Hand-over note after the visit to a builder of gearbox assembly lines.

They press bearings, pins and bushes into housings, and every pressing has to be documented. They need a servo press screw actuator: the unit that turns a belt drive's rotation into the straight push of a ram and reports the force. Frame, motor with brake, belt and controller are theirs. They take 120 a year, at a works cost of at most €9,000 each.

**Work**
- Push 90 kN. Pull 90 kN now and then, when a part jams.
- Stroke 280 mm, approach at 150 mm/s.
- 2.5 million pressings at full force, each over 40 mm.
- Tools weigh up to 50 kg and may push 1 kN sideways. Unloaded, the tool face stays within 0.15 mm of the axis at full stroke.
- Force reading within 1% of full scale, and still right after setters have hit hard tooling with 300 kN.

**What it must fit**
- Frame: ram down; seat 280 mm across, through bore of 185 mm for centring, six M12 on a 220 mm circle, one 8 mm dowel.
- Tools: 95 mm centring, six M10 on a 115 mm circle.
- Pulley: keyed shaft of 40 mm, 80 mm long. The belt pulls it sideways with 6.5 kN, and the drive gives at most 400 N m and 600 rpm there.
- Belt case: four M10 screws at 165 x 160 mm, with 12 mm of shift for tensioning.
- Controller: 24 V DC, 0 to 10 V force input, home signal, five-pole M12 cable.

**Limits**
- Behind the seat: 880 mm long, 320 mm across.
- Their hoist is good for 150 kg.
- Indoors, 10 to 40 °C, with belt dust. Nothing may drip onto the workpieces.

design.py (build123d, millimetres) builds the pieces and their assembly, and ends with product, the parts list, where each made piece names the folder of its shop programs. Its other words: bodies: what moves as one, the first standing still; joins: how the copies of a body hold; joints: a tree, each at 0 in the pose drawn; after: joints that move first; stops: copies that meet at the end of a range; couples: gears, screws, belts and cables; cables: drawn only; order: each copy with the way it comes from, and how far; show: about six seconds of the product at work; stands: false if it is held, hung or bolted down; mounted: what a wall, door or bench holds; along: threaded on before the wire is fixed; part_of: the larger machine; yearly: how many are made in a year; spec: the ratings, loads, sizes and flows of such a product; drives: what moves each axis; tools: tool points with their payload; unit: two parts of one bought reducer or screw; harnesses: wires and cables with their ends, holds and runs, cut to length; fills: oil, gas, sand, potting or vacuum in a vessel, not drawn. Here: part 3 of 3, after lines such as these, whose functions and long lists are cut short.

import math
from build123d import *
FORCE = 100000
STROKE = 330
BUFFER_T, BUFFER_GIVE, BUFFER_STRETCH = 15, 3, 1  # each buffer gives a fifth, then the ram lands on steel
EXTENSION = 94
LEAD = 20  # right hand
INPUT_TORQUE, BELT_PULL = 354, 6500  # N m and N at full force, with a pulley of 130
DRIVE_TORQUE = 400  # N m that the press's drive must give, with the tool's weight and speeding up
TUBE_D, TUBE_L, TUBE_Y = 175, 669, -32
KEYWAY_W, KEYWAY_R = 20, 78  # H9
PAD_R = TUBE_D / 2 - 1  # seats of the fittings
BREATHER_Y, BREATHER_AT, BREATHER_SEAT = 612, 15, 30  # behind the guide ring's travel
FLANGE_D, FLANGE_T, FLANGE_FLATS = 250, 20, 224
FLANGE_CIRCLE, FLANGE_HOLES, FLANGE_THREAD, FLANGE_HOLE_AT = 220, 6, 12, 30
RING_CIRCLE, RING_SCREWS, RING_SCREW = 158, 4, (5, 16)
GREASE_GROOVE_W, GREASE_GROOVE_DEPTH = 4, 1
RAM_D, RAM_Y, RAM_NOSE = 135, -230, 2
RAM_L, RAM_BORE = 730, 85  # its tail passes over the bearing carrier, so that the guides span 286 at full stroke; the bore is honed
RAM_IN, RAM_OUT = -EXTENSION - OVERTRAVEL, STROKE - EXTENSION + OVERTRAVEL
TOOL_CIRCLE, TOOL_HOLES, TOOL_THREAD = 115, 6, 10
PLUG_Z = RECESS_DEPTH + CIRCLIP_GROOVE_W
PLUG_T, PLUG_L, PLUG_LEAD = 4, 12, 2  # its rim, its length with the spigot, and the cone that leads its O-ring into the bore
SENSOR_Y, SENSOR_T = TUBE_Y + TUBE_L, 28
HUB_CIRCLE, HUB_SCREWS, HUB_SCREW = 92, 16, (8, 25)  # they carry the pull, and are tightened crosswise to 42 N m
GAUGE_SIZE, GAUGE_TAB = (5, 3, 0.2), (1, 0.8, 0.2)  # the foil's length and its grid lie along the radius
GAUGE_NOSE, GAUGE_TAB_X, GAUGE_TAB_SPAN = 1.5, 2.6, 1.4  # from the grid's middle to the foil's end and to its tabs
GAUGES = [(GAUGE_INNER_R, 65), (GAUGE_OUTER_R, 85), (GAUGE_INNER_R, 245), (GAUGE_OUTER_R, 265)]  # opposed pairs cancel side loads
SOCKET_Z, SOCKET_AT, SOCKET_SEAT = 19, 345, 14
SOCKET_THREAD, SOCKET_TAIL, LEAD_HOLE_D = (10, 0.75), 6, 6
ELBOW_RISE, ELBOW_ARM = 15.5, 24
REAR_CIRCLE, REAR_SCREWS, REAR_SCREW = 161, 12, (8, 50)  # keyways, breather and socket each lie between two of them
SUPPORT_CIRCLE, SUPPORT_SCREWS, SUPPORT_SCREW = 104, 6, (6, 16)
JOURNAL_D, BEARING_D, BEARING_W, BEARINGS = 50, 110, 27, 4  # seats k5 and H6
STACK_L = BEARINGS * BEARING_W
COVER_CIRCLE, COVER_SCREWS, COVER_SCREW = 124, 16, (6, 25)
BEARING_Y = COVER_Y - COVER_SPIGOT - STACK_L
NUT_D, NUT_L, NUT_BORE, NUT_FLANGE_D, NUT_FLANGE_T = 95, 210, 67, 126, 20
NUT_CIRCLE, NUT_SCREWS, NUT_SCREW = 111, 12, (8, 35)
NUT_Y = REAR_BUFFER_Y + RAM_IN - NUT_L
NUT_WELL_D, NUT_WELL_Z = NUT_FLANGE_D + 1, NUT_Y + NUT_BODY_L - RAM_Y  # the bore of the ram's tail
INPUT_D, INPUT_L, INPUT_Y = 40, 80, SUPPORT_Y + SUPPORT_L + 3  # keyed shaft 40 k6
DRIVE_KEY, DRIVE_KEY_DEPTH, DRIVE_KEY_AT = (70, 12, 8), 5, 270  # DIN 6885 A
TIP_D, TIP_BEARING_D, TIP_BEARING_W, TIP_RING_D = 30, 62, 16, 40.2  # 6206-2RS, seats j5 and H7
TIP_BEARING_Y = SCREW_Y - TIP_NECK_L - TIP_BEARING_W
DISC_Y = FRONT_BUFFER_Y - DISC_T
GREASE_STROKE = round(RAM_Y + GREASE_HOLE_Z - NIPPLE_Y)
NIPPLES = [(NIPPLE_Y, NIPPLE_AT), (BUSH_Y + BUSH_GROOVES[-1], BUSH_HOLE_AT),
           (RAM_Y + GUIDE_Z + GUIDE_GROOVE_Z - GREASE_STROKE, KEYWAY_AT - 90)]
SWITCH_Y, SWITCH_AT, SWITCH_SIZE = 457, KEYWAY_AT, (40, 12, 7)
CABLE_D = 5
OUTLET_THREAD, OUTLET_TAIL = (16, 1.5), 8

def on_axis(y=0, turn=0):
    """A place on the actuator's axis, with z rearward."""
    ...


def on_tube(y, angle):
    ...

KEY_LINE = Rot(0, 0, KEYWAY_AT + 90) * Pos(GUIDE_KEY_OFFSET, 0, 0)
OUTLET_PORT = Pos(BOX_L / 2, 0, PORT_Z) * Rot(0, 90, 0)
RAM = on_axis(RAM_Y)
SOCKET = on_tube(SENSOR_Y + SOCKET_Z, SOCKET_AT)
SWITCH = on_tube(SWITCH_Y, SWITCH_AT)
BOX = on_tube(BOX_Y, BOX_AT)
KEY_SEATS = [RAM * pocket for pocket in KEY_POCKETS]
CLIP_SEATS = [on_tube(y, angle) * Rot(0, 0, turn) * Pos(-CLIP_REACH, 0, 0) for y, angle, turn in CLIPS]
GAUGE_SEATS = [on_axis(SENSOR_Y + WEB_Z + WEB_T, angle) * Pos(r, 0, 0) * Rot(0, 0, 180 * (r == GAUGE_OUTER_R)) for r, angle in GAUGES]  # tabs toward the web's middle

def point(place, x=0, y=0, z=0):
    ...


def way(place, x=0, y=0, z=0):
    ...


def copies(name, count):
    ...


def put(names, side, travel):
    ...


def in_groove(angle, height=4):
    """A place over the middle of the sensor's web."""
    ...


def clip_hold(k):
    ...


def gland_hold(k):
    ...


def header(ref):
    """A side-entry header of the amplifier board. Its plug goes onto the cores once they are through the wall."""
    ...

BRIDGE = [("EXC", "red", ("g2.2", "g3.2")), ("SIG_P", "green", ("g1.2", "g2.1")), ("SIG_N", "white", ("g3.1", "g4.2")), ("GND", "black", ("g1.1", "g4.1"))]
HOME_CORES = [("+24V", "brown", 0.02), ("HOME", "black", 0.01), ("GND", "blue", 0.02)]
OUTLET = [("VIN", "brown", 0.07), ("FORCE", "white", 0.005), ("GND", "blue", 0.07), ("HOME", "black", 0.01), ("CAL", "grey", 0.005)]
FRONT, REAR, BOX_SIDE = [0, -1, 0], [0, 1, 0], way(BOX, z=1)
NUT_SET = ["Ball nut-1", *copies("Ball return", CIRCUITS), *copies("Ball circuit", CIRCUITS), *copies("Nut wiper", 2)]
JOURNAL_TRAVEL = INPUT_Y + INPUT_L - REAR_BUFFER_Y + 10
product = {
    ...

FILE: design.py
    "bodies": {
        "housing": ["Housing tube-1"],
        "ram": ["Ram-1", "Guide ring-1", "Snap ring-1", "Ram plug-1", "Plug seal-1", "Circlip-1", *NUT_SET, "Nut end ring-1", "Nut pin-1",
                *copies("Guide key", 2), *copies("Guide key screw", 4), *copies("Nut flange screw", NUT_SCREWS)],
        "screw": ["Ball screw-1", "Tip bearing inner ring-1", "Tip circlip-1", "Drive key-1", "Spacer sleeve-1", "Lock nut-1", "Roller bearing inner ring-1",
                  "Shaft collar-1", "Shaft snap ring-1", *copies("Bearing inner ring", BEARINGS), *copies("Bearing ball cage", BEARINGS)],
        "tip disc": ["Tip disc-1", "Tip bearing outer ring-1", "Disc circlip-1", "Front buffer-1"],
    },
    "joins": [  # the wiper, shaft seals, roller bearing, pin and drive key are tight by their tolerances, and drawn at the size of their seats
        ["Mounting flange-1", "Housing tube-1", "weld"],  # MAG fillet of 10 all round, behind the flange; the bead is not drawn
        ["Front bush-1", "Housing tube-1", "press"],
        ["Front buffer-1", "Tip disc-1", "press"],
        ["Disc circlip-1", "Tip disc-1", "snap"],
        ["Tip circlip-1", "Ball screw-1", "snap"],
        ["Nut end ring-1", "Ball nut-1", "press"],
        ["Nut pin-1", "Ram-1", "press"],
        ["Wiper-1", "Front ring-1", "press"],
        ["Guide ring-1", "Ram-1", "press"],
        ["Snap ring-1", "Ram-1", "snap"],
        ["Circlip-1", "Ram-1", "snap"],
        ["Plug seal-1", "Ram plug-1", "press"],  # stretched into its groove
        ["Rear buffer-1", "Bearing carrier-1", "press"],
        ["Carrier seal-1", "Bearing carrier-1", "press"],
        ["Cover seal-1", "Bearing cover-1", "press"],
        ["Shaft collar-1", "Ball screw-1", "press"],
        ["Roller bearing inner ring-1", "Ball screw-1", "press"],
        ["Shaft snap ring-1", "Ball screw-1", "snap"],
        ["Roller bearing outer ring-1", "Support flange-1", "press"],
        ["Support circlip-1", "Support flange-1", "snap"],
        ["Support seal-1", "Support flange-1", "press"],
        ["Plate seal-1", "Support flange-1", "press"],
        ["Drive key-1", "Ball screw-1", "press"],
        *[[name, "Force sensor-1", "glue"] for name in copies("Strain gauge", len(GAUGES))],
    ],
    "joints": [
        {"name": "stroke", "type": "slide", "on": "housing", "moves": "ram", "at": point(on_axis()), "axis": FRONT, "range": [RAM_IN - BUFFER_GIVE, RAM_OUT + BUFFER_GIVE]},
        {"name": "input", "type": "hinge", "on": "housing", "moves": "screw", "at": point(on_axis(BEARING_Y + STACK_L / 2)), "axis": REAR},
        {"name": "tip bearing", "type": "hinge", "on": "screw", "moves": "tip disc", "at": point(on_axis(TIP_BEARING_Y + TIP_BEARING_W / 2)), "axis": REAR},
    ],
    "couples": [{"follows": "input", "drive": "stroke", "ratio": 360 / LEAD, "between": ["Ball screw-1", "Ball nut-1"], "unit": True}],
    "stops": [  # steel on steel, each after its buffer
        {"joint": "stroke", "at": RAM_IN - BUFFER_GIVE, "between": ["Ram-1", "Bearing carrier-1"]},
        {"joint": "stroke", "at": RAM_OUT + BUFFER_GIVE, "between": ["Ram-1", "Housing tube-1"]},
    ],
    # The servo motor, with its brake, gearbox and belt, belongs to the press. It gives the input shaft 354 N m at full force, and 525 rpm at full speed.
    "drives": [],
    "tools": [{"on": "Ram-1", "at": point(RAM), "payload_kg": 50}],
    "fills": [
        {"in": "Force sensor-1", "of": "silicone potting", "litres": 0.06},  # seals the gauges and their wires in the rear groove
        {"in": "Bearing carrier-1", "of": "grease", "litres": 0.08},
        {"in": "Support flange-1", "of": "grease", "litres": 0.01},
        {"in": "Ram-1", "of": "grease", "litres": 0.01},  # a film on its bore
    ],
    "order": [
        {"put": ["Housing tube-1"]},
        put("Mounting flange-1", REAR, TUBE_L),
        put("Front bush-1", FRONT, 100),
        {"group": "cartridge", "steps": [
            {"put": ["Ball screw-1", *NUT_SET]},
            put("Nut end ring-1", FRONT, NUT_Y - DISC_Y + 10),
            {"group": "tip", "steps": [
                {"put": ["Tip disc-1"]},
                put(["Tip bearing outer ring-1", "Tip bearing inner ring-1"], FRONT, 30),
                put("Disc circlip-1", FRONT, 15),
                put("Front buffer-1", REAR, 20),
            ]},
            put("@tip", FRONT, 40),
            put("Tip circlip-1", FRONT, 15),
            {"group": "ram", "steps": [
                {"put": ["Ram-1"]},
                put("Nut pin-1", REAR, RAM_L - NUT_WELL_Z + 20),
                put("Guide ring-1", REAR, 45),
                put("Snap ring-1", REAR, 15),
                *[put(f"Guide key-{k + 1}", way(seat, z=1), 20) for k, seat in enumerate(KEY_SEATS)],
                *[put([f"Guide key screw-{2 * k + n}" for n in (1, 2)], way(seat, z=1), 25) for k, seat in enumerate(KEY_SEATS)],
            ]},
            put("@ram", FRONT, RAM_Y + RAM_L - DISC_Y + 10),
            put(copies("Nut flange screw", NUT_SCREWS), REAR, RAM_L - NUT_WELL_Z + 20),
            {"group": "thrust unit", "steps": [
                {"put": ["Bearing carrier-1"]},
                put("Carrier seal-1", REAR, STACK_L + 20),
                *[put([f"Bearing {part}-{k + 1}" for part in ("outer ring", "inner ring", "ball cage")], REAR, STACK_L + 20) for k in range(BEARINGS)],
                put("Bearing cover-1", REAR, 20),
                put(copies("Cover screw", COVER_SCREWS), REAR, 40),
                put("Cover seal-1", REAR, 20),
                put("Spacer sleeve-1", REAR, 40),
                put("Rear buffer-1", FRONT, 20),
            ]},
            put("@thrust unit", REAR, JOURNAL_TRAVEL),  # pressed on by its spacer sleeve
            put("Lock nut-1", REAR, JOURNAL_TRAVEL),
            {"group": "sensor", "steps": [
                {"put": ["Force sensor-1"]},
                put(copies("Strain gauge", len(GAUGES)), REAR, 25),
                put("Sensor socket-1", way(SOCKET, z=1), 20),
            ]},
            put("@sensor", REAR, JOURNAL_TRAVEL),
            put(copies("Hub screw", HUB_SCREWS), REAR, 50),
        ]},
        put("@cartridge", REAR, SENSOR_Y - RAM_Y + 10),
        put("Rear plate-1", REAR, 140),
        put(copies("Rear plate screw", REAR_SCREWS), REAR, 70),
        put("Shaft collar-1", REAR, 140),  # it and the inner ring go on warm
        put("Roller bearing inner ring-1", REAR, 140),
        put("Shaft snap ring-1", REAR, 140),
        {"group": "support", "steps": [
            {"put": ["Support flange-1"]},
            put("Support seal-1", FRONT, 20),
            put("Roller bearing outer ring-1", REAR, 40),
            put("Support circlip-1", REAR, 20),
            put("Plate seal-1", REAR, 20),
        ]},
        put("@support", REAR, 140),
        put(copies("Support screw", SUPPORT_SCREWS), REAR, 30),
        put("Drive key-1", way(on_axis(0, DRIVE_KEY_AT), x=1), 20),
        {"group": "front ring", "steps": [{"put": ["Front ring-1"]}, put("Wiper-1", REAR, 25)]},
        put("@front ring", FRONT, 220),
        put(copies("Front ring screw", RING_SCREWS), FRONT, 35),
        {"group": "plug", "steps": [{"put": ["Ram plug-1"]}, put("Plug seal-1", REAR, 10)]},
        put("@plug", FRONT, 30),
        put("Circlip-1", FRONT, 20),
        *[put(f"Grease nipple-{k + 1}", way(on_tube(*place), z=1), 20) for k, place in enumerate(NIPPLES)],
        put("Breather-1", way(on_tube(BREATHER_Y, BREATHER_AT), z=1), 20),
        put("Probe seal-1", way(SWITCH, z=1), 10),
        put("Home switch-1", way(SWITCH, z=1), 25),
        put(copies("Switch screw", 2), way(SWITCH, z=1), 25),
        put("Amplifier box-1", BOX_SIDE, 20),
        put(copies("Sealing ring", 2), BOX_SIDE, 35),
        put(copies("Box screw", 2), BOX_SIDE, 45),
        put(copies("Cable gland", 2), REAR, 20),
        put("Outlet connector-1", FRONT, 20),
        put("Amplifier board-1", BOX_SIDE, 30),
        put(copies("Board screw", 4), BOX_SIDE, 30),
        put("Sensor plug-1", way(SOCKET, z=1), 20),
        *[put([f"Clip band-{k + 1}", f"Clip liner-{k + 1}"], way(seat, z=1), 20) for k, seat in enumerate(CLIP_SEATS)],
        *[put(f"Clip screw-{k + 1}", way(seat, z=1), 20) for k, seat in enumerate(CLIP_SEATS)],
        put("Lid gasket-1", BOX_SIDE, 20),
        put("Amplifier lid-1", BOX_SIDE, 20),
        put(copies("Lid screw", 4), BOX_SIDE, 25),
        put("Outlet cap-1", FRONT, 20),
    ],
    # Supply: 24 V DC, 0.07 A, from the press's controller through the outlet connector and its leads to J3 of the amplifier board.
    # Force sensor: 350 ohm bridge, 10 V, 0.03 A, from J1 through the orange screened cable, the angled plug and the socket in the rim.
    # Home switch: 24 V, 0.02 A, PNP, on J2 through its own cable.
    # Outlet pins: 1 +24 V, 2 force (5 V + 40 mV a kN), 3 0 V, 4 home, 5 shunt calibration (24 V in).
    "harnesses": [
        {"name": "Gauge bridge", "after": "Sensor socket-1",  # the socket's four leads are soldered to the gauges' eight in the groove; here each wire runs through
         "ends": {
             "socket": {"on": "Sensor socket-1", "by": "lead", "at": point(SOCKET, z=-SOCKET_TAIL), "out": way(SOCKET, z=-1), "row": way(SOCKET, y=1), "pitch": 1},
             **{f"g{k + 1}": {"on": f"Strain gauge-{k + 1}", "by": "lead", "at": point(seat, x=GAUGE_TAB_X, z=GAUGE_SIZE[2] + GAUGE_TAB[2]),
                              "out": way(seat, x=0.5, z=1), "row": way(seat, y=1), "pitch": GAUGE_TAB_SPAN} for k, seat in enumerate(GAUGE_SEATS)}},
         "holds": {
             "fork": {"at": point(in_groove(SOCKET_AT), x=4), "along": way(SOCKET, z=-1)},
             **{name: {"by": "glue", "on": "Force sensor-1", "at": point(in_groove(angle, 1)), "along": way(in_groove(angle), y=1)} for name, angle in (("a", 25), ("b", 305))}},
         "runs": [["socket", 15, "fork"], ["fork", 50, "a"], ["fork", 50, "b"], ["a", 45, "g1"], ["a", 75, point(in_groove(55), x=3), "g2"],
                  ["b", 70, point(in_groove(275), x=-2), "g3"], ["b", 50, "g4"]],
         "wires": [[net, f"socket.{k + 1}", lead, f"AWG32 PTFE {colour}", 0.015] for k, (net, colour, leads) in enumerate(BRIDGE) for lead in leads]},
        {"name": "Force cable", "after": "Clip screw-2",
         "ends": {
             "plug": {"on": "Sensor socket-1", "drawn": "Sensor plug-1", "by": "M8 4", "at": point(SOCKET, x=ELBOW_ARM, z=ELBOW_RISE), "out": FRONT},
             "board": header("J1")},
         "holds": {"clip": clip_hold(0), "gland": gland_hold(0)},
         "runs": [["plug", 195, point(on_tube(585, 329), z=13), point(on_tube(545, 314), z=10), "clip", 133, "gland", 25, "board"]],
         "cables": [{"kind": "4x0.14 screened orange cable", "d": CABLE_D, "from": "plug", "to": "board",
                     "cores": [[net, str(k + 1), str(k + 1), colour, 0.03] for k, (net, colour, _) in enumerate(BRIDGE)]}]},
        {"name": "Home cable", "after": "Clip screw-2",
         "ends": {
             "switch": {"on": "Home switch-1", "by": "mould", "at": point(SWITCH, y=-SWITCH_SIZE[1] / 2, z=SWITCH_SIZE[2] / 2), "out": way(SWITCH, y=-1)},
             "board": header("J2")},
         "holds": {"clip": clip_hold(1), "gland": gland_hold(1)},
         "runs": [["switch", 150, *[point(on_tube(SWITCH_Y, angle), z=6) for angle in (110, 90, 70)], "clip", 137, "gland", 25, "board"]],
         "cables": [{"kind": "3x0.14 screened cable", "d": CABLE_D, "from": "switch", "to": "board",
                     "cores": [[net, str(k + 1), str(k + 1), colour, amps] for k, (net, colour, amps) in enumerate(HOME_CORES)]}]},
        {"name": "Outlet leads", "after": "Board screw-4",
         "ends": {
             "outlet": {"on": "Outlet connector-1", "by": "lead", "at": point(BOX * OUTLET_PORT, z=-OUTLET_TAIL), "out": REAR, "row": way(BOX, y=1), "pitch": 2},
             "board": header("J3")},
         "runs": [["outlet", 24, point(BOX * OUTLET_PORT, x=-7, z=-OUTLET_TAIL - 6), "board"]],
         "wires": [[net, f"outlet.{k + 1}", f"board.{k + 1}", f"AWG26 {colour}", amps] for k, (net, colour, amps) in enumerate(OUTLET)]},
    ],
    "show": [
        {"move": {"stroke": -EXTENSION}, "seconds": 1.2},
        {"move": {"stroke": STROKE - EXTENSION - 40}, "seconds": 2},
        {"move": {"stroke": STROKE - EXTENSION}, "seconds": 1.6, "steady": True},
        {"move": {"stroke": 0}, "seconds": 1.2},
    ],

    "spec": {
        "size": [None, INPUT_Y + INPUT_L - RAM_Y, FLANGE_D],
        "grams": 130000,
        "volts": 24,
        "watts": 1.6,
        "work": [{"drive": "input", "by": "motor", "out": "stroke", "travel": STROKE, "newtons": FORCE, "rated": 1000 * DRIVE_TORQUE}],
        "loads": [
            *[{"on": "Ram-1", "newtons": FORCE, "way": side, "at": point(RAM)} for side in (REAR, FRONT)],
            {"joint": "input", "newton_metres": INPUT_TORQUE},
            {"on": "Ball screw-1", "newtons": BELT_PULL, "way": [0, 0, 1], "at": point(on_axis(INPUT_Y + INPUT_L / 2))},
        ],
        "flows": [  # from the nipples to the nut, to both keyways and to the bush, and from inside the ram to the breather
            {"of": "grease", "in": point(on_tube(*NIPPLES[0])), "out": point(on_tube(*NIPPLES[0]), z=NUT_BORE / 2 - PAD_R),
             "open": {"stroke": GREASE_STROKE}, "bore": 2},
            *[{"of": "grease", "in": point(on_tube(*NIPPLES[2])), "out": point(on_axis(NIPPLES[2][0]) * KEY_LINE, y=side * (KEYWAY_R - 2)),
               "open": {"stroke": GREASE_STROKE}} for side in (-1, 1)],
            {"of": "grease", "in": point(on_tube(*NIPPLES[1])), "out": point(on_tube(*NIPPLES[1]), z=RAM_D / 2 + GREASE_GROOVE_DEPTH - PAD_R), "bore": 2},
            {"of": "air", "in": point(RAM, z=PLUG_Z + PLUG_L + 5), "out": point(on_tube(BREATHER_Y, BREATHER_AT))},
        ],
        "mates": [
            ["Ball screw-1", "keyed shaft 40", point(on_axis(INPUT_Y)), REAR],
            ["Mounting flange-1", f"PCD {FLANGE_CIRCLE}"],
            ["Ram-1", f"PCD {TOOL_CIRCLE}"],
            ["Outlet connector-1", "M12 male"],
        ],
    },
}
